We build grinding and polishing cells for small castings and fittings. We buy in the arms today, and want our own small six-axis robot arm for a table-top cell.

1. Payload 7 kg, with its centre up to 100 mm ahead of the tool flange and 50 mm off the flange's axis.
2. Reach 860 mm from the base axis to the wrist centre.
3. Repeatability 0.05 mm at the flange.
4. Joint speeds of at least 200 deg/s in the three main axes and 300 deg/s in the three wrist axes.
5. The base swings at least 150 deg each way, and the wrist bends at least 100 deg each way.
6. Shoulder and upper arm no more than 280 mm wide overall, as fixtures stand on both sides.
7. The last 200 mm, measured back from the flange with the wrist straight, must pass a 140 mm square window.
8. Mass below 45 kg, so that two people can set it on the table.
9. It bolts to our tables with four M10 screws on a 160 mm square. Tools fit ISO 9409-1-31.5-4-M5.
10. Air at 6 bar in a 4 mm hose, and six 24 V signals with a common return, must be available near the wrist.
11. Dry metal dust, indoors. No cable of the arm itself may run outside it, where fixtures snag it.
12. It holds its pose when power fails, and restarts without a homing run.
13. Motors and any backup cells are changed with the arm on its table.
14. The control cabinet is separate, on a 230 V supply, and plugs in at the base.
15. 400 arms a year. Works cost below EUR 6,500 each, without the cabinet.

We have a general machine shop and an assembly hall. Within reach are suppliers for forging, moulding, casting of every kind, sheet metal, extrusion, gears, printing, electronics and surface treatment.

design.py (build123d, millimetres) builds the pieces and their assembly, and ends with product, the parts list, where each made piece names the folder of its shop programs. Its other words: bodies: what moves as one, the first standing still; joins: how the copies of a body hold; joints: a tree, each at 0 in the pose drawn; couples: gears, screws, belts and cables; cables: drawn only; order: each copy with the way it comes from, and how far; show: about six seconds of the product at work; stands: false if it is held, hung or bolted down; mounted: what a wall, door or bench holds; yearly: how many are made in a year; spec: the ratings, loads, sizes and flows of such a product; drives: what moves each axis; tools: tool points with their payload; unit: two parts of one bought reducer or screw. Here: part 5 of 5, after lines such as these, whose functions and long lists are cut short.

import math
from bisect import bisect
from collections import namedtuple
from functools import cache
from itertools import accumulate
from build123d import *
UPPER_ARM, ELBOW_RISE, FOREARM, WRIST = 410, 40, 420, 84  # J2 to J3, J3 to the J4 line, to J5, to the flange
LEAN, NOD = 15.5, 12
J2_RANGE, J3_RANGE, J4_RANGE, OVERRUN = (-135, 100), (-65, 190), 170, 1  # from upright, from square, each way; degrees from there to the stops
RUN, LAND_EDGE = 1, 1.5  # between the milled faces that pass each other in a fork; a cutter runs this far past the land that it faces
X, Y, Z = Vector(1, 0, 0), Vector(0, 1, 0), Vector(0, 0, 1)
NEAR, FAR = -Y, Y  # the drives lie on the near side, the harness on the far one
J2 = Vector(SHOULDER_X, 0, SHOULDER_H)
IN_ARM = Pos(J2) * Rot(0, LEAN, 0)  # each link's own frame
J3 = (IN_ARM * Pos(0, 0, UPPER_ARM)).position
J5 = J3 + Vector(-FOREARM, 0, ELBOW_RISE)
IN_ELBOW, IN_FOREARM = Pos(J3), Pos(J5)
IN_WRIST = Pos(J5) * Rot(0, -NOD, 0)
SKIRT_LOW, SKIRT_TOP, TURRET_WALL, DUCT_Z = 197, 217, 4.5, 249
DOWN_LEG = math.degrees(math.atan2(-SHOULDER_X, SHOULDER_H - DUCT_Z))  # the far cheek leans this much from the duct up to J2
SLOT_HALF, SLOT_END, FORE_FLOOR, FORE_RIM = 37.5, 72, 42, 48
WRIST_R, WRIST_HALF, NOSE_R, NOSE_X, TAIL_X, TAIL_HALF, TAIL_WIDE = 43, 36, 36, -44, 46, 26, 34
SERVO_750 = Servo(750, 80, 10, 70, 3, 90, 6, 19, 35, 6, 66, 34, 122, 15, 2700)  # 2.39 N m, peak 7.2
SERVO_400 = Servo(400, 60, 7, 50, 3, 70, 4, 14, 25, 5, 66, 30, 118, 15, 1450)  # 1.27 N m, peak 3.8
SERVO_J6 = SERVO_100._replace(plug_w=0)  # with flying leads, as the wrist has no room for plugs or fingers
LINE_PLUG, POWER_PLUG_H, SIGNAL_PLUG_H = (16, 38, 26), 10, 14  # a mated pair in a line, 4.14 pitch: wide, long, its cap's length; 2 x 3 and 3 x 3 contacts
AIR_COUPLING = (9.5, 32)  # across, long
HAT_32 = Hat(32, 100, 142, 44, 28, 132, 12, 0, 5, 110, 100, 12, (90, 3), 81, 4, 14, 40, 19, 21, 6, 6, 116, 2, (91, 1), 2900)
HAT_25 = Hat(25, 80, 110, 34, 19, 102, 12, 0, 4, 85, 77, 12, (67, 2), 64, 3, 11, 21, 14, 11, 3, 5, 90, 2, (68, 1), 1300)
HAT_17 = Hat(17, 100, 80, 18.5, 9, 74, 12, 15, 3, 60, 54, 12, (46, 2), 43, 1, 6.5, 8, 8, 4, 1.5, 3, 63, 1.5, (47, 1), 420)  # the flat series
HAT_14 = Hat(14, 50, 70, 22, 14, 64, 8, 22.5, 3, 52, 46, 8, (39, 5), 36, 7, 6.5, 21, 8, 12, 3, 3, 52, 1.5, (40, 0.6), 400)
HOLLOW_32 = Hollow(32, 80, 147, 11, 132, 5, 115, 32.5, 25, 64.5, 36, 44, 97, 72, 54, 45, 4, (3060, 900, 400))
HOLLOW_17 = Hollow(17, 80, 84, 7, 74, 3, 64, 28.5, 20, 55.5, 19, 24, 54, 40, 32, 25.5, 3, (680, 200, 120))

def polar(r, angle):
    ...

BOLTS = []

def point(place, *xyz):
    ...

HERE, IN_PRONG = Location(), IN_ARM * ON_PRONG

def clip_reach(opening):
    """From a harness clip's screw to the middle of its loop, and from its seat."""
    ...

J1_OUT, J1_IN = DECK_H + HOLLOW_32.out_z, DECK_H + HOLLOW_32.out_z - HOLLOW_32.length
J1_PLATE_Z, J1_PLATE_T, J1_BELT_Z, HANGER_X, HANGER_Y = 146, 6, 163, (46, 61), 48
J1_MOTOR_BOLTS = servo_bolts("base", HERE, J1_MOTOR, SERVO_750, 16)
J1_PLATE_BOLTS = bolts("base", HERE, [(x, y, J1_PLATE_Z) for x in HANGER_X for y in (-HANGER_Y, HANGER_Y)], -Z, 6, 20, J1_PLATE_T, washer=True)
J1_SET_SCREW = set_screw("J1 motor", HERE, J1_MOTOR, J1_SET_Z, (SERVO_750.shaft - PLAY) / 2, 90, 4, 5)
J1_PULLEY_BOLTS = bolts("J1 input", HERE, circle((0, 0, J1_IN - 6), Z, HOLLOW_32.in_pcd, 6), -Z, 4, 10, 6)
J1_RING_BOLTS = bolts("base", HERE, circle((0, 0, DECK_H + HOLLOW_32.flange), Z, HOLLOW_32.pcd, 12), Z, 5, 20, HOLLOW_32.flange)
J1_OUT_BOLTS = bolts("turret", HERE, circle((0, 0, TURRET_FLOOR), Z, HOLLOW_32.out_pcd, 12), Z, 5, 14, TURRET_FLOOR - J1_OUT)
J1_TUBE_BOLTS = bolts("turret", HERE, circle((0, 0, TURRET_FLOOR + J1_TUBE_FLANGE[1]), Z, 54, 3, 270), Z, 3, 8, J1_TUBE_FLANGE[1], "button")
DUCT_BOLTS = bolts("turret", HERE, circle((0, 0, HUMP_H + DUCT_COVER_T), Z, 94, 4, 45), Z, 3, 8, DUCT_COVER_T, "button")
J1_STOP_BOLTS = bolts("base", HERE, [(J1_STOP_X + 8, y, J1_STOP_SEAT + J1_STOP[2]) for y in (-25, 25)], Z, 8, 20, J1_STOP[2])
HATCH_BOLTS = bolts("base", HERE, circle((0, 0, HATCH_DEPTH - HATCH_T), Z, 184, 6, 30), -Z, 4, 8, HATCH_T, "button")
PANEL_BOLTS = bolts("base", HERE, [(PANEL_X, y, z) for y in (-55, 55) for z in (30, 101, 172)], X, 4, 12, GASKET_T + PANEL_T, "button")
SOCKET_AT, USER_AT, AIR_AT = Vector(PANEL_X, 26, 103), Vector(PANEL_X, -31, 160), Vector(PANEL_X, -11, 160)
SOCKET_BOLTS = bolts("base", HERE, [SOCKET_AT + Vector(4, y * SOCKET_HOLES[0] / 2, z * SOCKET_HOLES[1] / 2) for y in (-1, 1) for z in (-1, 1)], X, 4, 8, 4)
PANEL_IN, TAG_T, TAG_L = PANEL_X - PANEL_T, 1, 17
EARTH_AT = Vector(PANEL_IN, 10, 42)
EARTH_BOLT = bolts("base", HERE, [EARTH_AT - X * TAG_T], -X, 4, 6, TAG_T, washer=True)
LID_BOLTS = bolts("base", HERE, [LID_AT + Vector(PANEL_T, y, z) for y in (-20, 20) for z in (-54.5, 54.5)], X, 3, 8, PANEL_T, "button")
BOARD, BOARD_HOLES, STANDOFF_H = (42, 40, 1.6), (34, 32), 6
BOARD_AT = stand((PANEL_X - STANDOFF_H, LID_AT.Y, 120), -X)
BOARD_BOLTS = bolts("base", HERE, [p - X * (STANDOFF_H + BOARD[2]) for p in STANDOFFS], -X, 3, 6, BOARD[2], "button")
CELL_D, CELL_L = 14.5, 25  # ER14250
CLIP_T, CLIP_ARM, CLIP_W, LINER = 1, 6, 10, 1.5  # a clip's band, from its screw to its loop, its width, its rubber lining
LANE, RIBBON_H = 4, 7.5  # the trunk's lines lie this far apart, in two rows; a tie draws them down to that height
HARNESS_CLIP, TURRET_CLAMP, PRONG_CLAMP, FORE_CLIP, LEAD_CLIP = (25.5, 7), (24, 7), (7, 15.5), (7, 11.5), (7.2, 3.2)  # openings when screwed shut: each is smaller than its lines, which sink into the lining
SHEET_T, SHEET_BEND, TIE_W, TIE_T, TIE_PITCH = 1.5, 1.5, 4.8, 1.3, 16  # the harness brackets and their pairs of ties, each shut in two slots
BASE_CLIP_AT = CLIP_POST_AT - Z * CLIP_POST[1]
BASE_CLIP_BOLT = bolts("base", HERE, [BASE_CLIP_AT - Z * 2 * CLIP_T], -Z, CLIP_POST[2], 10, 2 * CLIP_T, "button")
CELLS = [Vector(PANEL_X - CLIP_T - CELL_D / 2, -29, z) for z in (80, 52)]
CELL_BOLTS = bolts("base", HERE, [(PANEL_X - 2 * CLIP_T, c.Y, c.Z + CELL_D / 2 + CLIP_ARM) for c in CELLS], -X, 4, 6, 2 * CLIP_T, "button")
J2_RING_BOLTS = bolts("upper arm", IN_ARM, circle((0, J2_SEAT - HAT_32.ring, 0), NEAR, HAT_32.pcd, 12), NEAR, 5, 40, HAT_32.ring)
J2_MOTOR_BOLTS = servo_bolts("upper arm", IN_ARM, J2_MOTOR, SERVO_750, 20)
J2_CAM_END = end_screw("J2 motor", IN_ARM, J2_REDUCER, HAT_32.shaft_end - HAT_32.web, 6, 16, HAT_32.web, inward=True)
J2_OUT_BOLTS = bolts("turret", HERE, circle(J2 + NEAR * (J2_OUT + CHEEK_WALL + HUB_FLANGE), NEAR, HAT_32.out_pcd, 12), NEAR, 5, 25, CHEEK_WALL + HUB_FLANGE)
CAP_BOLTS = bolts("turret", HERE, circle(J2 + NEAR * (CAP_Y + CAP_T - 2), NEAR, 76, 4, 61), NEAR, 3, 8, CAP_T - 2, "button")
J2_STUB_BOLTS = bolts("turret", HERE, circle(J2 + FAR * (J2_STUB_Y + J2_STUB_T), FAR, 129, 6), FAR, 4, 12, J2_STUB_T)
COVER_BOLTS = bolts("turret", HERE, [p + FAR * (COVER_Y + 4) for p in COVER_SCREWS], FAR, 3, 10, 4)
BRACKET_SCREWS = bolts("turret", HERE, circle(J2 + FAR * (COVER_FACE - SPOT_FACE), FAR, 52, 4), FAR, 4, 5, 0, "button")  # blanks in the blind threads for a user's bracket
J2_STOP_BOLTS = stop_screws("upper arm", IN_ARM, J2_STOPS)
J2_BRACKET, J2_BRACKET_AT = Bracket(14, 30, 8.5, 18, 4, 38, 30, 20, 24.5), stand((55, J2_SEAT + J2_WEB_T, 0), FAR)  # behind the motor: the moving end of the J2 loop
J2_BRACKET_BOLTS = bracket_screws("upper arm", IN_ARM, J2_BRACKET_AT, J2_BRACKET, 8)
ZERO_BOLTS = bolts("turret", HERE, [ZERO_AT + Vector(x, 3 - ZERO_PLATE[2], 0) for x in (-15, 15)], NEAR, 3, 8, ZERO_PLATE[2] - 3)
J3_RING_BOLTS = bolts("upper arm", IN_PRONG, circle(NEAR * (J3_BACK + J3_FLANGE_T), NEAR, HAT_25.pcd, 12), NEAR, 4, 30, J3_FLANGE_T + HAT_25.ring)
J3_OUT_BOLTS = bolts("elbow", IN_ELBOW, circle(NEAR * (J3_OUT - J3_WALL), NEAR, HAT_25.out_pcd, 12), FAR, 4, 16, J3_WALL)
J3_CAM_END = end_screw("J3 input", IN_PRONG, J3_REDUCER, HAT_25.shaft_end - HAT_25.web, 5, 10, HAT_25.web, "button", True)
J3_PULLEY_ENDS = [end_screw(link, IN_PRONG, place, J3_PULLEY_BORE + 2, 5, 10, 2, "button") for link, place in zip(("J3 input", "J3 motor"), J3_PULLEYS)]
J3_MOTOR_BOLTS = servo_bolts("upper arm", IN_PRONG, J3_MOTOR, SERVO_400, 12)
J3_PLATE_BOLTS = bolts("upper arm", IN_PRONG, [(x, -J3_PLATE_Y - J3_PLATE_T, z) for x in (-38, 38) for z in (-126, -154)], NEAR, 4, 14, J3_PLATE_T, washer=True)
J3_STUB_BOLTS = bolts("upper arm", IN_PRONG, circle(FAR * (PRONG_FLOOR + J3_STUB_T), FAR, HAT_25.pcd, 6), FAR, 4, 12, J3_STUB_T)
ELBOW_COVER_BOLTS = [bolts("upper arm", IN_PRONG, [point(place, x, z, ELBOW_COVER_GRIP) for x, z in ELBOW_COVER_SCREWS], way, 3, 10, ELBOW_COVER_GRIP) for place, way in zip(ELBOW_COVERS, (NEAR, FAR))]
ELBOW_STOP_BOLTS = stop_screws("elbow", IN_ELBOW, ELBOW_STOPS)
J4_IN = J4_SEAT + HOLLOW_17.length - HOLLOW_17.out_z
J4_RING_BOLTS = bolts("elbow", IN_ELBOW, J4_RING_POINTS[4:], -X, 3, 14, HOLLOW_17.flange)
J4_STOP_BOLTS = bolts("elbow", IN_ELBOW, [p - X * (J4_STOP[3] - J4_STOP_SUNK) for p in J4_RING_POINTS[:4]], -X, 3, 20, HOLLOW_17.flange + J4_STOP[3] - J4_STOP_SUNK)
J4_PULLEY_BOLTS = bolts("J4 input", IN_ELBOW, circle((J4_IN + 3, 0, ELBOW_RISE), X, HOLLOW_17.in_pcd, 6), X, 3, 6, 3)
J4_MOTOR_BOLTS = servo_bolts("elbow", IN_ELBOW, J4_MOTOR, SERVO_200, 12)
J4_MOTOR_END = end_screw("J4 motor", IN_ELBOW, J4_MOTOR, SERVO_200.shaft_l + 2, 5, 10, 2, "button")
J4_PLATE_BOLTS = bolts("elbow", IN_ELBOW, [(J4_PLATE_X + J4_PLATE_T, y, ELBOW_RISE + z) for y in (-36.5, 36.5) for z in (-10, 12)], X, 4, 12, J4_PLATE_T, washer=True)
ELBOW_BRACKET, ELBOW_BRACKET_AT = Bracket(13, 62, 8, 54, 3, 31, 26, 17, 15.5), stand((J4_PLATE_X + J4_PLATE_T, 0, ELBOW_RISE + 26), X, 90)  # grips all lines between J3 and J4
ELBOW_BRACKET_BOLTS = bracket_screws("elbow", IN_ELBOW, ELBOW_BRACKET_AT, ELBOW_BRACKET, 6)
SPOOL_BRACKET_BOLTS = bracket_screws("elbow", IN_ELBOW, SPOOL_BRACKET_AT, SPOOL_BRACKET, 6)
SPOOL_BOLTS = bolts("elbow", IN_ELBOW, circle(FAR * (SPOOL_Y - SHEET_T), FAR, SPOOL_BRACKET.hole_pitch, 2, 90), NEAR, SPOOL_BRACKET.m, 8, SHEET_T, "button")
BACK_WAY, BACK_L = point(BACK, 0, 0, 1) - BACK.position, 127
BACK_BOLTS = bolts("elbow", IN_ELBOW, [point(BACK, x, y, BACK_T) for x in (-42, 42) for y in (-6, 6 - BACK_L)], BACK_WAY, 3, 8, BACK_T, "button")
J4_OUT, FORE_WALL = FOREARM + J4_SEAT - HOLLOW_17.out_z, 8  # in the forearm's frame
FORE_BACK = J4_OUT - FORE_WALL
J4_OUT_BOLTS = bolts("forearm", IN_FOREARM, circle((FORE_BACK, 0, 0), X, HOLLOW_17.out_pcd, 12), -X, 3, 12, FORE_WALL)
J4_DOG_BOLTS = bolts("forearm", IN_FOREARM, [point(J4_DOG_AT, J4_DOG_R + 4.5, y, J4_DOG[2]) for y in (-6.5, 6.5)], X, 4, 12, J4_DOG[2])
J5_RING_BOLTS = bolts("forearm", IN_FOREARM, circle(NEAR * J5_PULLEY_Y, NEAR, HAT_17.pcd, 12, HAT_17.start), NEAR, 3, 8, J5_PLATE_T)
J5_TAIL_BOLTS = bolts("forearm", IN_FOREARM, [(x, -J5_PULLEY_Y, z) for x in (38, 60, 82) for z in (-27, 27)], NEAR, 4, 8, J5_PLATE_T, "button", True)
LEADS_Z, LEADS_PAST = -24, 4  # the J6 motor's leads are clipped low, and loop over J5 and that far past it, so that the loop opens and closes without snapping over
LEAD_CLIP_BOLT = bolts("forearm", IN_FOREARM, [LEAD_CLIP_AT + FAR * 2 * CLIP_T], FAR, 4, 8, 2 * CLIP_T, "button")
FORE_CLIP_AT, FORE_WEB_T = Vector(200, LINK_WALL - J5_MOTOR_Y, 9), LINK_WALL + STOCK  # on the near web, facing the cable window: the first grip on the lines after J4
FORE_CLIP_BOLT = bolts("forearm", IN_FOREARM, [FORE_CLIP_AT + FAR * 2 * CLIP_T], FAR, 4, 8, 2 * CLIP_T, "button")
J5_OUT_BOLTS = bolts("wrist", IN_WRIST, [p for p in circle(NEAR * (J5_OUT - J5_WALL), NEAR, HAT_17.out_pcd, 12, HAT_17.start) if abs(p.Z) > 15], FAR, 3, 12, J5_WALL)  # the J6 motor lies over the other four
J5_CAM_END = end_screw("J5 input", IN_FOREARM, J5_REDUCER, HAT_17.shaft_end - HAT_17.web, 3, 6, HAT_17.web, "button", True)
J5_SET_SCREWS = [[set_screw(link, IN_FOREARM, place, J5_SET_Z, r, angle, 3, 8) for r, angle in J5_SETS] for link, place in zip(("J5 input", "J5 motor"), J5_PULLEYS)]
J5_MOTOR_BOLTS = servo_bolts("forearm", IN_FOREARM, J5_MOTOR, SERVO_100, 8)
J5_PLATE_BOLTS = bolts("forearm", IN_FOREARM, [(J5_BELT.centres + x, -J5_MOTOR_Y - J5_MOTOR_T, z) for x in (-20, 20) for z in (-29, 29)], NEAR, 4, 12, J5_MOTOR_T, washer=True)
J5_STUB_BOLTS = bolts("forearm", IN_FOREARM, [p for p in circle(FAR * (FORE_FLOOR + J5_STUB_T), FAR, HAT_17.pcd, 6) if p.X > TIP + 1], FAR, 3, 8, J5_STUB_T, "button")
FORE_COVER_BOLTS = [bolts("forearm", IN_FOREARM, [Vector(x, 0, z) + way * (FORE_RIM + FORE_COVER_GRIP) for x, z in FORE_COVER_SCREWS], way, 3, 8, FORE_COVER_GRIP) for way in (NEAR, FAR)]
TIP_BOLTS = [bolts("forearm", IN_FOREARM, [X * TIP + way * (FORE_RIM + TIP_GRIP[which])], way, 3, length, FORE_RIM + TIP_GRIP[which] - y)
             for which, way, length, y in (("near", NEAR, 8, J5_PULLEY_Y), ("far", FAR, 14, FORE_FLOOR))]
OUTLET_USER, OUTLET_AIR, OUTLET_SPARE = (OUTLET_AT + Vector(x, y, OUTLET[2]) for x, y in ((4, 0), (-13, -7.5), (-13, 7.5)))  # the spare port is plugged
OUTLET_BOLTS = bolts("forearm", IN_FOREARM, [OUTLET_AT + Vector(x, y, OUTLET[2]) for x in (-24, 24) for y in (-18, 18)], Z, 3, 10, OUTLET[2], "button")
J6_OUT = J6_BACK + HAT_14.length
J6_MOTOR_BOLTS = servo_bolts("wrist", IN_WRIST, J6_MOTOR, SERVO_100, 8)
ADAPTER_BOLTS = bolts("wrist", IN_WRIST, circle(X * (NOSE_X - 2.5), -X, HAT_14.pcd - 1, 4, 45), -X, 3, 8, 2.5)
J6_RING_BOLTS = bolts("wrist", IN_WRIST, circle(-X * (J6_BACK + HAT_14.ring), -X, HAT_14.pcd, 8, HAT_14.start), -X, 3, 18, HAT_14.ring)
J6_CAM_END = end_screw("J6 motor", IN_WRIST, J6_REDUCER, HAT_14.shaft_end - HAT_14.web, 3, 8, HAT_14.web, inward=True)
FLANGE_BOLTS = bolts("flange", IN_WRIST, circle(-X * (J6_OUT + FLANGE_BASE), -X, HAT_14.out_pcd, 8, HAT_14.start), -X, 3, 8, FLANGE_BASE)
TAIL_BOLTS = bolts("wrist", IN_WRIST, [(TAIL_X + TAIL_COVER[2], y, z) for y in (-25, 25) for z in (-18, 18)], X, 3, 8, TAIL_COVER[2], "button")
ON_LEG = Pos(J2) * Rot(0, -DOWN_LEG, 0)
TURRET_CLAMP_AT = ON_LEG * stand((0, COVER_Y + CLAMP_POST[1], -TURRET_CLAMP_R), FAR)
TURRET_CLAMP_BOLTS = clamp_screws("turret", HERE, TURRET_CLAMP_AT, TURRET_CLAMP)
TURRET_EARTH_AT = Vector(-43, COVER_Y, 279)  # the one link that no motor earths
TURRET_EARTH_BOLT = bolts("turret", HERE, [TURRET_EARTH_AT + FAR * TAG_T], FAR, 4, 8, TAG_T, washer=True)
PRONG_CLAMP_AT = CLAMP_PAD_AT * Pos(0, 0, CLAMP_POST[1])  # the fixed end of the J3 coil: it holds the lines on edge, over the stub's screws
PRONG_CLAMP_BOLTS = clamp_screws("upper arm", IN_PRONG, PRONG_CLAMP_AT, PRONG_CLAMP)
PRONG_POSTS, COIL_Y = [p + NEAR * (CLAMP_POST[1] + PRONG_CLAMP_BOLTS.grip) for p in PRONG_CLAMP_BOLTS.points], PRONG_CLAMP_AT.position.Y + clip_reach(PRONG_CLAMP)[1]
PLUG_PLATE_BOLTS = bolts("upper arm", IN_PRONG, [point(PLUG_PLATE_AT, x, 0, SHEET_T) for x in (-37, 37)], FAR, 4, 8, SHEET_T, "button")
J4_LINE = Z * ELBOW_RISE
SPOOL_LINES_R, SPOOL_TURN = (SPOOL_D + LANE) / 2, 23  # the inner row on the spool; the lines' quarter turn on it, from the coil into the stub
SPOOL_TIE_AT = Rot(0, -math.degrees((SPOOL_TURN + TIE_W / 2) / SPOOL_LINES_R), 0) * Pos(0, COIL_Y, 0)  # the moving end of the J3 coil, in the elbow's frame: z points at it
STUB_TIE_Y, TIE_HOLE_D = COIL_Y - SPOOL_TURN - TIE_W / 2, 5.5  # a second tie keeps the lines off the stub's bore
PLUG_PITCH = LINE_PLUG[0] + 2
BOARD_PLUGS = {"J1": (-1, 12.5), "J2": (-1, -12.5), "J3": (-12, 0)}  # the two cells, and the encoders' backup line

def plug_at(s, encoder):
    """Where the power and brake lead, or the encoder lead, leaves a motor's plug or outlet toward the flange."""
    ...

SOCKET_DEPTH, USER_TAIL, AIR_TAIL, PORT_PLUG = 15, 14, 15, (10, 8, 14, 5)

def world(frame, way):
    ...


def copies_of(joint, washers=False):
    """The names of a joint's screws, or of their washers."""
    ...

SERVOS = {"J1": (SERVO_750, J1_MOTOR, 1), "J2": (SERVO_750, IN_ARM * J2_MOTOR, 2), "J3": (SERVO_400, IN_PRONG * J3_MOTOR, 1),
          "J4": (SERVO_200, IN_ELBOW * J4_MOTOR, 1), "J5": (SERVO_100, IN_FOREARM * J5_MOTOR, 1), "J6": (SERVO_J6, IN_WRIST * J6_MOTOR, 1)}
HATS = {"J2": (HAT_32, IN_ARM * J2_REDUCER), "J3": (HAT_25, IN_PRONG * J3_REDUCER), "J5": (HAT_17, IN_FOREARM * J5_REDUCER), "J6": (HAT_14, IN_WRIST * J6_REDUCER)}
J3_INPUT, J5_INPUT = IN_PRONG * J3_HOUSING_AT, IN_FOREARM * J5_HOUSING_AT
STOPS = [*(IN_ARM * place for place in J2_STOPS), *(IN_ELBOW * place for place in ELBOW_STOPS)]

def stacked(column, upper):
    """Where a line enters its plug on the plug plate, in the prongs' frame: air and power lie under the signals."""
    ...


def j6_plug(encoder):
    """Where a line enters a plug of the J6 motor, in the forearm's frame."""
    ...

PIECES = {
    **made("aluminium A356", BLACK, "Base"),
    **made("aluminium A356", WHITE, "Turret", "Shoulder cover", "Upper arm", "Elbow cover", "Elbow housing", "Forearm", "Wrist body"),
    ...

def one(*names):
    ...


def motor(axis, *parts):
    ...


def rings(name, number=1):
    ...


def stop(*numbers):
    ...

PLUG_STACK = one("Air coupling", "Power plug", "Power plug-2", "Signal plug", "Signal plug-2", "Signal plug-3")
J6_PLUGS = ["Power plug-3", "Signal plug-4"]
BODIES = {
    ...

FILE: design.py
    "J1 input": one("J1 reducer input", "J1 input pulley"),
    "J2 motor": one(*motor("J2", "rotor"), "J2 reducer wave generator"),
    "J3 motor": one(*motor("J3", "rotor"), "J3 pulley-2"),
    "J3 input": one("J3 input shaft", "J3 pulley", "J3 reducer wave generator", "J3 input bearing inner ring", "J3 input bearing inner ring-2"),
    "J4 motor": one(*motor("J4", "rotor"), "J4 motor pulley"),
    "J4 input": one("J4 reducer input", "J4 input pulley"),
    "J5 motor": one(*motor("J5", "rotor"), "J5 pulley-2"),
    "J5 input": one("J5 input shaft", "J5 pulley", "J5 reducer wave generator", "J5 input bearing inner ring", "J5 input bearing inner ring-2"),
    "J6 motor": one(*motor("J6", "rotor"), "J6 reducer wave generator"),
}
for joint in BOLTS:
    BODIES[joint.link] += copies_of(joint) + copies_of(joint, True)

AHEAD, UP_ARM = world(IN_WRIST, -X), world(IN_PRONG, Z)
# Buffers stop J1 to J3, and two steel teeth J4, one degree past their ranges; J5 and J6 are limited by the controller alone.
# Each torque is the lesser of the reducer's and the motor's, and each drive's current is limited to its peak; the J4 unit's seals take 0.25 of its motor's 0.64 N m.
Axle = namedtuple("Axle", "on moves at axis range rated peak speed")
AXES = {"J1": Axle("base", "turret", Z * J1_OUT, Z, (-170, 170), 118, 304, 300),
        "J2": Axle("turret", "upper arm", J2, Y, tuple(angle - LEAN for angle in J2_RANGE), 175, 430, 240),
        "J3": Axle("upper arm", "elbow", J3, Y, tuple(angle + LEAN for angle in J3_RANGE), 75, 175, 300),
        "J4": Axle("elbow", "forearm", J5 + X * J4_OUT, X, (-J4_RANGE, J4_RANGE), 22, 43, 450),
        "J5": Axle("forearm", "wrist", J5, Y, (-120 + NOD, 120 + NOD), 16, 37, 350),
        "J6": Axle("wrist", "flange", J5 + AHEAD * J6_OUT, AHEAD, (-360, 360), 7, 23, 600)}
MOTOR_ON = {"J1": "base", "J2": "upper arm", "J3": "upper arm", "J4": "elbow", "J5": "forearm", "J6": "wrist"}
BELTED = {"J1": ("J1 motor pulley-1", "J1 input pulley-1", Z * J1_IN), "J3": ("J3 pulley-2", "J3 pulley-1", J3_INPUT.position),
          "J4": ("J4 motor pulley-1", "J4 input pulley-1", J3 + J4_LINE + X * J4_IN), "J5": ("J5 pulley-2", "J5 pulley-1", J5_INPUT.position)}
# A hat unit whose flexspline is held turns its output at the ratio plus one; J2's flexspline rides on the moving link.
RATIOS = {"J1": -HOLLOW_32.ratio, "J2": -HAT_32.ratio - 1, "J3": HAT_25.ratio + 1, "J4": -HOLLOW_17.ratio, "J5": HAT_17.ratio + 1, "J6": HAT_14.ratio + 1}


def put(names, way=None, travel=60):
    return [{"put": one(*names) if isinstance(names, list) else [names] if names[0] == "@" else one(names), **({"from": Vector(way), "travel": travel} if way else {})}]


def drive_in(*joints, deep=0):
    """The steps that fit each joint's washers and screws; deep: how far inside they lie."""
    return [{"put": names, "from": world(j.frame, j.way), "travel": j.length + 2 + deep} for j in joints for names in (copies_of(j, True), copies_of(j)) if names]


def group(name, *steps):
    return [{"group": name, "steps": [step for some in steps for step in some]}]


def hat(axis):
    return [f"{axis} reducer {part}" for part in ("flexspline", "output", "wave generator")]


def hollow(axis):
    return [f"{axis} reducer {part}" for part in ("housing", "output", "input")]


def idle_stub(axis):
    """A stub goes in with its bearing pressed on."""
    return group(f"{axis} support", put(f"{axis} stub"), put(rings(f"{axis} idle"), NEAR, 30)) + put(f"@{axis} support", FAR)


def belt_on(axis, plate_bolts, deep=0):
    """A belt goes on, and its motor's plate is pulled tight and screwed down."""
    # Belts are endless: J3's and J5's go on with their second pulley, J1's and J4's slide onto the plain pulley over the unplugged harness
    return [{"put": [f"{axis} belt-1"], "in_place": "threaded"}, *drive_in(plate_bolts, deep=deep)]


def tied(*names):
    return [{"put": [name], "in_place": "tied"} for name in one(*names)]


def stops_on(first, screws):
    """Stop posts, from that copy on, each with its screw and its buffer."""
    return [step for k, j in enumerate(screws, first) for step in (*put(stop(k)[0], world(j.frame, j.way), 20), *drive_in(j), *put(stop(k)[1], world(j.frame, j.way), 20))]


def belt_reducer(axis, cam_end, *more):
    """A hat unit with its input shaft, built on the bench."""
    return group(f"{axis} gearing", put(f"{axis} input housing"), put(rings(f"{axis} input"), FAR, 25), put(f"{axis} input shaft", NEAR), put(rings(f"{axis} input", 2), NEAR, 30),
                 put(f"{axis} O-ring", FAR, 40), put(hat(axis), FAR), drive_in(cam_end), put(f"{axis} output O-ring", FAR, 20), *more)

ORDER = [step for steps in (
    put("Base"),
    group("J1 gearing", put(hollow("J1")), put("J1 input pulley", -Z), drive_in(J1_PULLEY_BOLTS)),
    put("@J1 gearing", Z, 70), drive_in(J1_RING_BOLTS),
    group("J1 drive", put("J1 motor plate"), put(motor("J1"), -Z), drive_in(J1_MOTOR_BOLTS), put("J1 motor pulley", Z), drive_in(J1_SET_SCREW)),
    [{"put": ["@J1 drive"], "path": [[0, 0, -0.5], [170, 0, 0]]}], belt_on("J1", J1_PLATE_BOLTS, J1_PLATE_Z), put("J1 stop block", Z), drive_in(J1_STOP_BOLTS), put("J1 buffer", Z),
    put("Turret", Z), drive_in(J1_OUT_BOLTS), put("J1 cable tube", Z, 300), drive_in(J1_TUBE_BOLTS), put("Duct cover", Z, 200), drive_in(DUCT_BOLTS),
    put("Zero plate", NEAR), drive_in(ZERO_BOLTS),
    group("barrel", put("Upper arm"), put("J2 O-ring", NEAR), put(hat("J2")[:2], NEAR), drive_in(J2_RING_BOLTS), put("J2 output O-ring", NEAR), put("J2 motor O-ring", FAR, 90), put(rings("J2 idle"), FAR)),
    [{"put": ["@barrel"], "path": [[0, RUN / 2, 0], [0, 0, 170]]}],  # lowered clear of both cheeks, then pushed onto the pad
    group("loop", put("J2 harness bracket"), tied("Cable tie", "Cable tie-2")), put("@loop", FAR, 110), drive_in(J2_BRACKET_BOLTS, deep=100),  # tied to the harness on the bench
    put(motor("J2"), FAR, 150), drive_in(J2_MOTOR_BOLTS), put(hat("J2")[2], NEAR, 110), drive_in(J2_CAM_END, deep=70),
    group("hub", put("Shoulder hub"), put("Hub O-ring", FAR, 15)), put("@hub", NEAR, 70), drive_in(J2_OUT_BOLTS),
    put("Plug ring", NEAR), put("Grease plug", NEAR), put("J2 stub", FAR, 80), drive_in(J2_STUB_BOLTS), stops_on(1, J2_STOP_BOLTS),
    group("elbow", put("Elbow housing"), stops_on(5, ELBOW_STOP_BOLTS)),
    put("@elbow", UP_ARM, 140), belt_reducer("J3", J3_CAM_END), put("@J3 gearing", NEAR), drive_in(J3_RING_BOLTS), drive_in(J3_OUT_BOLTS, deep=130), idle_stub("J3"), drive_in(J3_STUB_BOLTS),
    group("J3 drive", put("J3 motor plate"), put(motor("J3"), FAR), drive_in(J3_MOTOR_BOLTS), put("J3 pulley-2", NEAR), drive_in(J3_PULLEY_ENDS[1])),
    put("@J3 drive", NEAR, 150), put("J3 pulley", NEAR), drive_in(J3_PULLEY_ENDS[0]), belt_on("J3", J3_PLATE_BOLTS),
    group("J4 drive", put("J4 motor plate"), put(motor("J4"), X), drive_in(J4_MOTOR_BOLTS), put("J4 motor pulley", -X), drive_in(J4_MOTOR_END)),
    [{"put": ["@J4 drive"], "path": [[2, 0, 0], [0, 0, 11], [150, 0, 0]]}],
    group("J4 gearing", put(hollow("J4")), put("J4 input pulley", X), drive_in(J4_PULLEY_BOLTS)),
    put("@J4 gearing", -X, 70), put("J4 stop block", -X, 30), drive_in(J4_RING_BOLTS, J4_STOP_BOLTS), belt_on("J4", J4_PLATE_BOLTS),
    group("anchor", put("Elbow harness bracket"), tied("Elbow tie", "Elbow tie-2")), [{"put": ["@anchor"], "path": [[8, 0, 0], [0, 0, -12], [120, 0, 0]]}], drive_in(ELBOW_BRACKET_BOLTS),
    group("spool", put("J3 cable spool"), put("J3 spool bracket", NEAR, 20), drive_in(SPOOL_BOLTS)),
    [{"put": ["@spool"], "path": [[13, 0, 0], [0, 90, 0]]}], drive_in(SPOOL_BRACKET_BOLTS), tied("Stub tie", "Spool tie"),  # in through the stub, and screwed down from the back
    put("J4 tube ring", -X, 20), put("J4 cable tube", -X, 90), group("forearm", put("Forearm"), put("J4 stop dog", X, 20), drive_in(J4_DOG_BOLTS)), put("@forearm", -X),
    drive_in(J4_OUT_BOLTS, deep=FORE_BACK), put("Access plug", -X, 130), put("J5 dowel", NEAR, 30),
    put("Wrist body", -X, 110), put("J6 dowel-3", NEAR, 40), belt_reducer("J5", J5_CAM_END, put("J5 pulley", NEAR), drive_in(*J5_SET_SCREWS[0], deep=10)),
    put("@J5 gearing", NEAR), drive_in(J5_RING_BOLTS, J5_TAIL_BOLTS), drive_in(J5_OUT_BOLTS, deep=70), idle_stub("J5"), drive_in(J5_STUB_BOLTS),
    group("J5 drive", put("J5 motor plate"), put(motor("J5"), FAR), drive_in(J5_MOTOR_BOLTS), put("J5 pulley-2", NEAR), drive_in(*J5_SET_SCREWS[1], deep=10)),
    put("@J5 drive", NEAR, 120), belt_on("J5", J5_PLATE_BOLTS),
    group("J6 drive", put("J6 motor adapter"), put("J6 motor O-ring", -AHEAD), put(motor("J6"), -AHEAD), drive_in(J6_MOTOR_BOLTS)),
    put(["J6 dowel", "J6 dowel-2"], AHEAD, 20), put("@J6 drive", AHEAD, 100), drive_in(ADAPTER_BOLTS), tied("Wrist tie"), put(hat("J6")[2], AHEAD), drive_in(J6_CAM_END),
    put("J6 O-ring", AHEAD), put(hat("J6")[:2], AHEAD), drive_in(J6_RING_BOLTS),
    put("J6 output O-ring", AHEAD), put("Tool flange", AHEAD), drive_in(FLANGE_BOLTS),
    put("Clip post", -Z, 10), put("Harness clip", -Z, 20), put([f"Clamp post-{k + 1}" for k in range(4)], FAR), put("Turret clamp", FAR), put("Prong clamp", FAR), put("Forearm clip", FAR, 90), put("Lead clip", FAR), put("Earth tag-2", FAR),
    put("Plug plate", FAR), drive_in(BASE_CLIP_BOLT, TURRET_CLAMP_BOLTS, PRONG_CLAMP_BOLTS, LEAD_CLIP_BOLT, TURRET_EARTH_BOLT, PLUG_PLATE_BOLTS), drive_in(FORE_CLIP_BOLT, deep=80),
    *(put(name, FAR) for name in PLUG_STACK), put(J6_PLUGS, FAR, 70), tied("Plug tie", "Plug tie-2", "Plug tie-3", "Motor tie"),
    put("Outlet plate", Z), drive_in(OUTLET_BOLTS), put(["User socket-2", "Air union-2", "Port plug"], Z),
    group("panel", put("Rear panel"), put("Robot socket", X), put("Earth tag", -X), drive_in(SOCKET_BOLTS, EARTH_BOLT), put(["User socket", "Air union"], X)),
    group("batteries", put("Battery cover"), put([f"Standoff-{k + 1}" for k in range(4)], -X),
          put("Battery board", -X), drive_in(BOARD_BOLTS), put(["Cell clip", "Cell clip-2"], -X), put(["Backup cell", "Backup cell-2"], -Y), drive_in(CELL_BOLTS)),
    put("Panel gasket", X), put([f"Gasket washer-{k + 1}" for k in range(len(PANEL_BOLTS.points))], X), put("@panel", X), drive_in(PANEL_BOLTS), put("@batteries", X), drive_in(LID_BOLTS),
    put("Bottom gasket", -Z, 10), put("Bottom plate", -Z, 10), drive_in(HATCH_BOLTS),
    put("Shoulder cap", NEAR), put("Shoulder cover", FAR), drive_in(CAP_BOLTS, COVER_BOLTS, BRACKET_SCREWS),
    put("Elbow cover", NEAR), put("Elbow cover-2", FAR), put("Elbow back plate", BACK_WAY), drive_in(*ELBOW_COVER_BOLTS, BACK_BOLTS),
    put("Spacer", NEAR), put("Belt cover", NEAR), put("Short spacer", FAR), put("Cable cover", FAR), drive_in(*FORE_COVER_BOLTS, *TIP_BOLTS),
    [{"put": ["Wrist tail cover-1"], "path": [tuple(-AHEAD * 3), (0, 0, 90)]}], drive_in(TAIL_BOLTS),  # for the driver, J5 is turned so that the tail looks up out of the slot
) for step in steps]


# ================================================================ the harness
# wide: how the trunk lies flat after a corner; r: its own bend radius; way: no corner, but a point passed in that direction; gathered: 0 in a flat trunk, 1 in a round one
Corner = namedtuple("Corner", "link at wide r way gathered", defaults=(None, 0, None, 0))
BEND = 3.2  # least bend radius, in diameters
FRAMES = {"base": HERE, "turret": HERE, "upper arm": IN_ARM, "elbow": IN_ELBOW, "forearm": IN_FOREARM, "wrist": IN_WRIST}


def corners(link, *points, wide=None, frame=None, **more):
    frame = frame or FRAMES[link]
    return [Corner(link, point(frame, *p), wide and world(frame, wide), **more) for p in points]


COLUMNS = {"user": LANE, "J5": LANE, "J6": LANE, "J4": LANE, "J3": LANE, "J2": 5}  # across the trunk, with their widths; the last leaves it first. Power and air lie in row -1, signals in row 1
CORE_R, RING_R = 3, 7  # through J1 the trunk is round: nine lines about four; each column's radius, and its angle either side
BUNDLE = {"earth": (RING_R, 180), "user": (RING_R, 152), "J5": (RING_R, 115), "J6": (CORE_R, 135), "J4": (CORE_R, 45), "J3": (RING_R, 65), "J2": (RING_R, 21)}
SOCKET_IN, EARTH_D = SOCKET_AT - X * SOCKET_DEPTH, 2.5
HUNG_Y, HUNG_Z = BASE_CLIP_AT.Y - clip_reach(HARNESS_CLIP)[0] + 1, BASE_CLIP_AT.Z - clip_reach(HARNESS_CLIP)[1]
FOLD_X, FOLD_H = (-56, 48), 45  # the trunk lies folded in the drum, and lets the rear panel come out 250
FOLD_TOP = HUNG_Z + 2 * FOLD_H
BOW, BOW_R, GATHER_L = 50, 22, 24  # from its clip it bows loosely that far round J1, and rises on the axis; its bends there; the length in which it goes from flat to round
FLAT_Y, FLAT_Z = 25, 228  # it is flat up to here in the bow, and again from here in the J1 tube
LOOP_Y, LOOP_END = TURRET_CLAMP_AT.position.Y + clip_reach(TURRET_CLAMP)[1], point(J2_BRACKET_AT, RIBBON_H / 2, 0, J2_BRACKET.lines_at)
LOOP_R, LOOP_TURN, LOOP_STRAND, LOOP_U = 50, 24.5, 45, 26  # the J2 loop: its radius in the stub, its turn to the front, the strand after that, its U
LOOP_START, LOOP_LEAVES = LOOP_END.Y + 2 * LOOP_U + LOOP_TURN, 30  # it leaves its circle for the bracket so many degrees past the barrel's bottom
COIL_R, COIL_SLACK = {-1: 42, 1: 49}, 9
OVER_J4 = point(ELBOW_BRACKET_AT, RIBBON_H / 2, 0, ELBOW_BRACKET.lines_at)
FORE_BOW_X, FORE_BOW_Y, FORE_BOW_Z, FORE_BOW_R = 238, 42, (13.5, -34), 18  # past the J4 tube the lines bow loosely round the axis, untwisted at its zero: their plane, far side, top and bottom, bends
IN_FORE_CLIP = FORE_CLIP_AT + Z * clip_reach(FORE_CLIP)[0] + FAR * clip_reach(FORE_CLIP)[1]
TO_J2 = {6: [*corners("base", (SOCKET_IN.X, SOCKET_IN.Y, 84), wide=-Z), *corners("base", (138, SOCKET_IN.Y, 84), (112, 50, 84)), *corners("base", (70, 50, 92), wide=-Z),  # by the number of columns
             *corners("base", (30, 53, FOLD_TOP), wide=Y - Z), *corners("base", (-10, HUNG_Y, FOLD_TOP), wide=Y),
             *corners("base", *((FOLD_X[k], HUNG_Y, HUNG_Z + folds * FOLD_H) for k, folds in ((0, 2), (0, 1), (1, 1), (1, 0)))), *corners("base", (-BOW, HUNG_Y, HUNG_Z), r=BOW_R + LANE),
             *(Corner("base", Vector(-BOW, FLAT_Y - share * GATHER_L, HUNG_Z), r=BOW_R, gathered=share) for share in (0, 0.5, 1)),
             *corners("base", (-BOW, -BOW, HUNG_Z), (0, -BOW, HUNG_Z), (0, 0, HUNG_Z), r=BOW_R, gathered=1),
             *(Corner("turret", Z * (FLAT_Z - share * GATHER_L), r=BOW_R, gathered=share) for share in (1, 0.5, 0)),
             *corners("turret", (0, 0, DUCT_Z), (0, 62, DUCT_Z), wide=X), *corners("turret", (0, LOOP_Y, DUCT_Z), wide=X),
             *corners("turret", (0, LOOP_Y, -LOOP_R), (0, LOOP_START, -LOOP_R), frame=ON_LEG)]}
UP_COLUMN = {6: corners("upper arm", LOOP_END - Z * 15, LOOP_END + Z * 12, wide=Y),
             5: [*corners("upper arm", LOOP_END + Vector(0, -2.5, 23), (34, 9, 56)), *corners("upper arm", (16, 14, 88), wide=X + Y), *corners("upper arm", (12, 20, 120), (14, 22, 136), wide=X)],
             4: corners("upper arm", (-12, 32, -256), (-6, 40, -238), wide=X, frame=IN_PRONG)}
TO_J3 = {4: corners("upper arm", *((0, along, clip_reach(PRONG_CLAMP)[1]) for along in (13, -CLIP_W / 2)), wide=Z, frame=IN_PRONG * PRONG_CLAMP_AT)}
TO_J4 = {4: corners("elbow", *((0, y, SPOOL_LINES_R + LANE / 2 + 1) for y in (STUB_TIE_Y, 39)), OVER_J4 + Y * 39, OVER_J4 - Y * 11, wide=X),
         3: [*corners("elbow", OVER_J4 + Vector(-LANE / 2, -41, 0), (24, -41, OVER_J4.Z)), *corners("elbow", (24, 0, ELBOW_RISE), (-10, 0, ELBOW_RISE)),
             *corners("forearm", *((FORE_BOW_X, y, z) for y, z in ((0, 0), *((FORE_BOW_Y, z) for z in FORE_BOW_Z), (IN_FORE_CLIP.Y, FORE_BOW_Z[1]), (IN_FORE_CLIP.Y, IN_FORE_CLIP.Z))), r=FORE_BOW_R),
             *corners("forearm", IN_FORE_CLIP)]}


def across(name, columns):
    """A column's distance from the middle of a trunk of so many; the turret's earth lead nestles at its edge."""
    widths = list(COLUMNS.values())[:columns]
    return (-0.6 if name == "earth" else sum(widths[:list(COLUMNS).index(name)]) + COLUMNS[name] / 2) - sum(widths) / 2


def in_section(name, row, columns, gathered):
    """A line's place across the trunk and through its thickness."""
    lying = Vector(across(name, columns), row * LANE / 2)
    r, angle = (a + gathered * (b - a) for a, b in zip((lying.length, X.get_angle(lying)), BUNDLE[name]))
    return polar(r, math.copysign(angle, row))


def lane(run, name, row):
    """A line's corners along a run of the trunk, for as long as its column is in it. All lines bend about the same centres."""
    trunk = [(columns, c) for columns, some in run.items() for c in some]
    ways = [(b.at - a.at).normalized() for (_, a), (_, b) in zip(trunk, trunk[1:])]
    found, wide = [], None
    for (columns, c), before, after in zip(trunk, [ways[0], *ways], [*ways, ways[-1]]):
        if name not in list(COLUMNS)[columns:]:
            mitre, inward = (before + after).normalized(), after * before.dot(after) - before
            wide = (c.wide - after * c.wide.dot(after)).normalized() if c.wide else wide - mitre * (2 * wide.dot(mitre))
            place = lambda column, level: wide * (p := in_section(column, level, columns, c.gathered)).X + after.cross(wide) * p.Y
            off, inward = place(name, row), inward / max(inward.length, 1e-6)
            r = max(BEND * COLUMNS[other] + (place(other, level) - off).dot(inward) for other in list(COLUMNS)[:columns] for level in (-1, 1))
            found.append(c._replace(at=c.at + off - after * (off.dot(mitre) / after.dot(mitre)), r=max(r * (inward.length > 0.5), c.r - off.dot(inward))))
    return found


def j2_loop(name, row):
    """A line in the J2 loop, which lies flat round the motor: to the front, through a U, and back to the bracket. The U rolls round at half the arm's speed."""
    u, turn_l, u_l = across(name, len(COLUMNS)), LOOP_TURN * math.pi / 2, LOOP_U * math.pi
    back = LOOP_TURN + LOOP_STRAND + LOOP_R * math.radians(LOOP_LEAVES - LEAN - DOWN_LEG)

    def at(s):
        first, second = min(s, turn_l) / LOOP_TURN, min(max(s - turn_l - LOOP_STRAND, 0), u_l) / LOOP_U
        y = LOOP_START - LOOP_TURN * math.sin(first) - LOOP_U * (1 - math.cos(second))
        r = LOOP_R + (LOOP_END.X - LOOP_R) * (1 - math.cos(second)) / 2
        angle = (LOOP_TURN * (math.cos(first) - 1) - min(max(s - turn_l, 0), LOOP_STRAND) + max(s - turn_l - LOOP_STRAND - u_l, 0)) / LOOP_R - LOOP_U * math.sin(second) / r
        return point(ON_LEG * Rot(0, -math.degrees(angle), 0), u * math.cos(first - second), y - u * math.sin(first - second), row * LANE / 2 - r)

    steps = accumulate(length / count for length, count in ((turn_l, 4), (LOOP_STRAND, 2), (u_l, 6), (back, 4)) for _ in range(count))
    return [Corner("turret" if s < turn_l + LOOP_STRAND + u_l / 2 else "upper arm", at(s), way=(at(s + 0.01) - at(s)).normalized()) for s in steps]


def j3_coil(name, row):
    """A line in the J3 coil, which stands on edge like a clock spring and winds onto the spool as the forearm rises; then its quarter turn on the spool, into the stub."""
    u, outer, inner, end = across(name, 4), COIL_R[row], SPOOL_LINES_R + (row + 1) * LANE / 2, IN_ELBOW * SPOOL_TIE_AT

    def passing(link, frame, angle, r, y=u, way=X):
        return Corner(link, point(frame * Rot(0, angle, 0), 0, y, r), way=world(frame * Rot(0, angle, 0), way))

    def on_spool(angle):
        p = polar(SPOOL_TURN + u, angle)
        return passing("elbow", end, math.degrees((TIE_W / 2 + p.Y) / SPOOL_LINES_R), inner, p.X - SPOOL_TURN, Vector(p.X * inner / SPOOL_LINES_R, -p.Y).normalized())

    half_turn, quarter = end * Pos(-COIL_SLACK, 0, (inner - outer) / 2), [on_spool(angle) for angle in range(0, 91, 30)]
    return [*(passing("upper arm", end, angle, outer) for angle in range(-30, 181, 30)), *(passing("elbow", half_turn, angle, (inner + outer) / 2) for angle in range(180, 361, 30)),
            passing("elbow", end, 0, inner), *quarter, Corner("elbow", quarter[-1].at + NEAR * TIE_W)]


def over_plug_plate(name, row):
    """A line's corners up to its plug, and from there on; J4's leads pass beside the plugs, and then over the other lines."""
    p = stacked(2, False) + Vector((PLUG_PITCH + LANE + 1) / 2, row * LANE / 2, 0) if name == "J4" else stacked(list(COLUMNS).index(name), row > 0)
    length = AIR_COUPLING[1] if (name, row) == ("user", -1) else LINE_PLUG[1]
    onward = (p + Z * (length - row), (18, COIL_Y + across(name, 4), -104 - 2.5 * row)) if name == "J4" else (p + Z * length, p + Z * (LINE_PLUG[1] + 7))
    return (corners("upper arm", (p.X, 49 + 2 * row, -208), (p.X, 49 + 2 * row, -180 - 2 * row), p - Z * (14 + 2 * row), p, frame=IN_PRONG),
            corners("upper arm", *onward, frame=IN_PRONG))


def in_trunk(name, row):
    """A line from the robot socket to where it leaves the trunk: one path, or two if it is parted on the plug plate."""
    *up_to_j2, start = lane(TO_J2, name, row)
    anchor, *up_column = lane(UP_COLUMN, name, row)
    path = [*up_to_j2, start._replace(way=NEAR), *j2_loop(name, row), anchor._replace(way=world(IN_ARM, Z)), *up_column]
    if name in ("J2", "J3"):
        return [path]
    before, after = over_plug_plate(name, row)
    into_clamp, out_of_clamp = lane(TO_J3, name, row)
    first, second = path + before, [*after, into_clamp, out_of_clamp._replace(way=(out_of_clamp.at - into_clamp.at).normalized()), *j3_coil(name, row), *lane(TO_J4, name, row)[1:]]
    return [first + second] if name == "J4" else [first, second]


def cable(d, finish, path):
    """A cable along its corners, each rounded."""
    ways = [(b.at - a.at).normalized() for a, b in zip(path, path[1:])]
    through = [[path[0].link, path[0].at, ways[0]]]
    for c, before, after in zip(path[1:], ways, ways[1:]):
        half, r = math.radians(before.get_angle(after)) / 2, max(c.r, BEND * d)
        if half > 0.02 and not c.way:
            start, inward, steps = c.at - before * (r * math.tan(half)), (after - before * after.dot(before)).normalized(), math.ceil(half / 0.4)
            turns = [2 * half * k / steps for k in range(steps + 1)]
            points = [[c.link, start + (before * math.sin(t) + inward * (1 - math.cos(t))) * r, before * math.cos(t) + inward * math.sin(t)] for t in turns]
        else:
            points = [[c.link, c.at, c.way or (before + after).normalized()]]
        through += points[(points[0][1] - through[-1][1]).length < 1:]
    return {"d": d, "finish": finish, "through": [*through, [path[-1].link, path[-1].at, ways[-1]]]}


def into_plug(axis, encoder, lead):
    """The last stretch to a motor's plug, along the motor."""
    s, place, _ = SERVOS[axis]
    return corners(MOTOR_ON[axis], *(plug_at(s, encoder) + Z * k for k in (lead, 0)), frame=place)


def past_clip(path, length):
    """A line's first corner after the forearm's clip."""
    return path[-1]._replace(at=path[-1].at - X * length)


def j6_lead(encoder):
    """A flying lead of the J6 motor, from its plug through the clip and a loop, in which J5 bends it."""
    p, row, outlet, level = j6_plug(encoder), 1 if encoder else -1, plug_at(SERVO_J6, encoder), FORE_FLOOR + clip_reach(LEAD_CLIP)[1]
    return [*corners("forearm", p + Y * LINE_PLUG[1], (p.X, level, p.Z), (128, level, p.Z), *((x + row, level, LEADS_Z + 1.9 * row) for x in (96, 62)),
                     (34 + row, 50, 28 + 2 * row), (-LEADS_PAST - 2 * row, 50, 28 + 2 * row)),
            *corners("wrist", (-LEADS_PAST - 2 * row, 50, -outlet.Y)), *into_plug("J6", encoder, NOSE_X - outlet.Z + 2 * row)]

def motor_cable(axis, encoder):
    """The orange power and brake cable of a motor, or its green encoder cable, in the lengths between its plugs."""
    row, p = 1 if encoder else -1, j6_plug(encoder)
    *paths, last = [[]] if axis == "J1" else in_trunk(axis, row)
    last += {"J1": lambda: [*corners("base", *(SOCKET_IN + Vector(x, -8, 20 + 2.5 * row) for x in (0, -25)), (128, -50, 123 + 2.5 * row),  # slack beside the motor, for the rear panel
                                     *((-30 - 2.5 * row, -50, z) for z in (123 + 2.5 * row, 82 - 2.5 * row)), (119, -50, 82 - 2.5 * row)), *into_plug(axis, encoder, 30 - 2.5 * row)],
             "J2": lambda: [*corners("upper arm", (LOOP_END.X - 2 * row, 20, 24 - row), (22 + 4 * row, 26 + 4 * row, 50 - 2 * row)), *into_plug(axis, encoder, 36 - 4 * row)],
             "J3": lambda: [*corners("upper arm", (plug_at(SERVO_400, encoder).Y, 4 * row - 2, -235), frame=IN_PRONG), *into_plug(axis, encoder, 16)],
             "J4": lambda: [*corners("elbow", OVER_J4 + Vector(across(axis, 4), -26 - 2 * row, 2 * row), (-8 - 3 * row, -34 - row, 30)), *into_plug(axis, encoder, 30 + 3 * row)],
             "J5": lambda: [past_clip(last, 22 + 3 * row), *into_plug(axis, encoder, 16.5)],
             "J6": lambda: [past_clip(last, 35 if encoder else 15), *corners("forearm", *[(168, -25, -19)] * (not encoder), p - Y * 14, p)]}[axis]()
    d = 3.5 if encoder else 5 if SERVOS[axis][0] is SERVO_750 else 4
    return [cable(d, "green plastic" if encoder else "orange plastic", path) for path in (*paths, last, *[j6_lead(encoder)] * (axis == "J6"))]


def user_line(row, start, end, tail, finish):
    """From a fitting in the rear panel to its twin on the forearm."""
    first, second = in_trunk("user", row)
    return [cable(LANE, finish, [*corners("base", start - X * tail, start - X * (32 + 2 * row), (135 - 2 * row, 38 - 3 * row, 136 - 3 * row)), *first[2:]]),
            cable(LANE, finish, [*second, past_clip(second, 12 + row), *corners("forearm", (end.X, end.Y, 23), end - Z * tail)])]


def turret_earth():
    """In the trunk as far as the far cheek, and on to the tag."""
    tag = TURRET_EARTH_AT + Vector(0, 2.5, -TAG_L)
    return [*corners("base", *(SOCKET_IN + Vector(x, 11, 34) for x in (0, -11)), (128, 55, 126), (100, 52, 102)), *lane(TO_J2, "earth", 0)[3:-4],
            *corners("turret", (across("earth", len(COLUMNS)), 30, DUCT_Z), (-34, 62, DUCT_Z), (-34, tag.Y, DUCT_Z - 5), tag - Z * 5, tag)]


def board_lead(plug, lift=16):
    return corners("base", *((*BOARD_PLUGS[plug], BOARD[2] + z) for z in (lift, 0)), frame=BOARD_AT)


# Clips and ties grip the trunk on both sides of each joint, where it is dry; between them it is greased, and at J2 and J5 wrapped in PTFE slide tape
# Through J1 and J4 a loose braided sleeve keeps it together and lets its lines slide; at J3 each row is a band of its own in PTFE slide tape, so that the two can part as the coil opens
# The wrist's lines are threaded through the J4 tube with their crimped contacts, which are then clicked into the plugs.
# Rails, all from the cabinet and its fuses through the robot socket:
#   motors: a 230 V servo drive each; J1, J2 4.2 A (13 peak) on 4 x 0.75 mm2; J3 2.6 A (8 peak), J4 1.5 A (4.5 peak), J5 and J6 1 A (3 peak) on 4 x 0.5 mm2, the fourth core earthing the motor
#   brakes: 24 V, 0.5 A each at most, from each drive's brake output, on two more cores of the orange cables
#   encoders: 5 V, 0.1 A each, and an RS-485 pair to their drive, in the green cables, whose screens pass each plug on a contact of their own; a third pair brings 3.6 V from the battery board, spliced behind the socket
#   user: 8 cores, 24 V 2 A, and air at 6 bar, from the rear panel to the outlet plate
#   stop: the two-channel stop circuit in the cabinet takes torque off all six drives and drops the 24 V of the brakes
#   earth: the socket's two earth contacts to the tags on the rear panel and on the turret; each other link through its motor's fourth core
CABLES = [*(c for axis in AXES for encoder in (False, True) for c in motor_cable(axis, encoder)),
          *user_line(1, USER_AT, OUTLET_USER, USER_TAIL, "grey plastic"), *user_line(-1, AIR_AT, OUTLET_AIR, AIR_TAIL, "blue plastic"),
          *(cable(2, "red plastic", [*corners("base", c + Y * CELL_L / 2, c + Y * y, c + Vector(-lift, y, 10)), *board_lead(plug, lift)]) for c, plug, y, lift in zip(CELLS, ("J1", "J2"), (20, 24), (16, 22))),
          cable(2, "red plastic", [*board_lead("J3", 28)[::-1], *corners("base", (130, -30, 56), SOCKET_IN + Vector(-22, -20, -45), SOCKET_IN + Vector(-14, -12, 6), SOCKET_IN + Vector(0, -12, 6))]),  # long enough to draw the cover out
          cable(EARTH_D, "yellow plastic", corners("base", *(EARTH_AT + Vector(-2.5, y, 0) for y in (TAG_L, TAG_L + 9)), EARTH_AT + Vector(-26, TAG_L + 9, 0),
                                               SOCKET_IN + Vector(-15, -11, -36), SOCKET_IN + Vector(0, -11, -36))),
          cable(EARTH_D, "yellow plastic", turret_earth())]

product = {
    "name": "Small six-axis robot arm",
    "yearly": 400,
    "pieces": PIECES,
    "bodies": BODIES,
    # Each idle bearing has one ring fast and one sliding. Glue is retaining compound, as warm aluminium would let go of a pressed outer ring.
    "joins": [["J2 idle bearing outer ring-1", "Upper arm-1", "glue"], *([f"{axis} idle bearing inner ring-1", f"{axis} stub-1", "press"] for axis in ("J3", "J5")),
              *([f"{axis} input bearing {ring} ring-{k}", f"{axis} input {holder}-1", how] for axis in ("J3", "J5") for k in (1, 2)
                for ring, holder, how in (("outer", "housing", "glue"), ("inner", "shaft", "press"))),
              ["J5 dowel-1", "Forearm-1", "press"], *([f"J6 dowel-{k}", "Wrist body-1", "press"] for k in (1, 2, 3)),
              *([f"{tie} tie-{k}", f"{holder}-1", "tie"] for tie, holder in (("Cable", "J2 harness bracket"), ("Elbow", "Elbow harness bracket")) for k in (1, 2)),
              *([f"{tie} tie-1", "J3 cable spool-1", "tie"] for tie in ("Spool", "Stub")),
              *([f"Plug tie-{k + 1}", name, "tie"] for k in range(3) for name in ("Plug plate-1", *PLUG_STACK[k::3])),
              ["Motor tie-1", *motor("J5", "stator"), "tie"], ["Wrist tie-1", *motor("J6", "brake"), "tie"],
              ["J1 buffer-1", "J1 stop block-1", "press"], *([*stop(k + 1), "press"] for k in range(len(STOPS))),
              ["Access plug-1", "Forearm-1", "snap"],
              *([f"Backup cell-{k}", f"Cell clip-{k}", "clamp"] for k in (1, 2))],
    "joints": [*({"name": name, "type": "hinge", "on": a.on, "moves": a.moves, "at": a.at, "axis": a.axis, "range": a.range} for name, a in AXES.items()),
               *({"name": f"{name} motor", "type": "hinge", "on": MOTOR_ON[name], "moves": f"{name} motor", "at": SERVOS[name][1].position, "axis": a.axis} for name, a in AXES.items()),
               *({"name": f"{name} input", "type": "hinge", "on": MOTOR_ON[name], "moves": f"{name} input", "at": at, "axis": AXES[name].axis} for name, (_, _, at) in BELTED.items())],
    "couples": [*({"follows": f"{name} {'input' if name in BELTED else 'motor'}", "drive": name, "ratio": ratio, "unit": True,
                   "between": one(f"{name} reducer {'wave generator' if name in HATS else 'input'}", f"{name} reducer output")} for name, ratio in RATIOS.items()),
                *({"follows": f"{name} motor", "drive": f"{name} input", "between": [first, second], "belt": f"{name} belt-1"} for name, (first, second, _) in BELTED.items())],
    "drives": [{"joint": name, "by": motor(name, "stator", "rotor"), "rated": a.rated, "peak": a.peak, "speed": a.speed, "brake": True} for name, a in AXES.items()],
    "tools": [{"on": "Tool flange-1", "at": J5 + AHEAD * WRIST, "payload_kg": 7}],
    "cables": CABLES,
    "order": ORDER,
    "show": [{"move": {"J1": -50, "J2": -45, "J3": 10, "J5": -43}, "seconds": 1.2},
             {"move": {"J1": -15, "J2": -55, "J3": 22, "J5": -45, "J6": 180}, "seconds": 1},
             {"move": {"J1": 30, "J2": -10, "J3": 25, "J4": 90, "J5": 60, "J6": 360}, "seconds": 1.4},
             {"move": {"J1": 70, "J2": -40, "J3": 5, "J4": -90, "J5": 40, "J6": -90}, "seconds": 1.4},
             {"move": {name: 0 for name in AXES}, "seconds": 1.2}],
    "stands": False,
    "mounted": ["Base-1"],
    "spec": {"grams": 40000, "volts": 230, "mates": [["Tool flange-1", "PCD 31.5"], ["Base-1", "holes 160"]]},
}
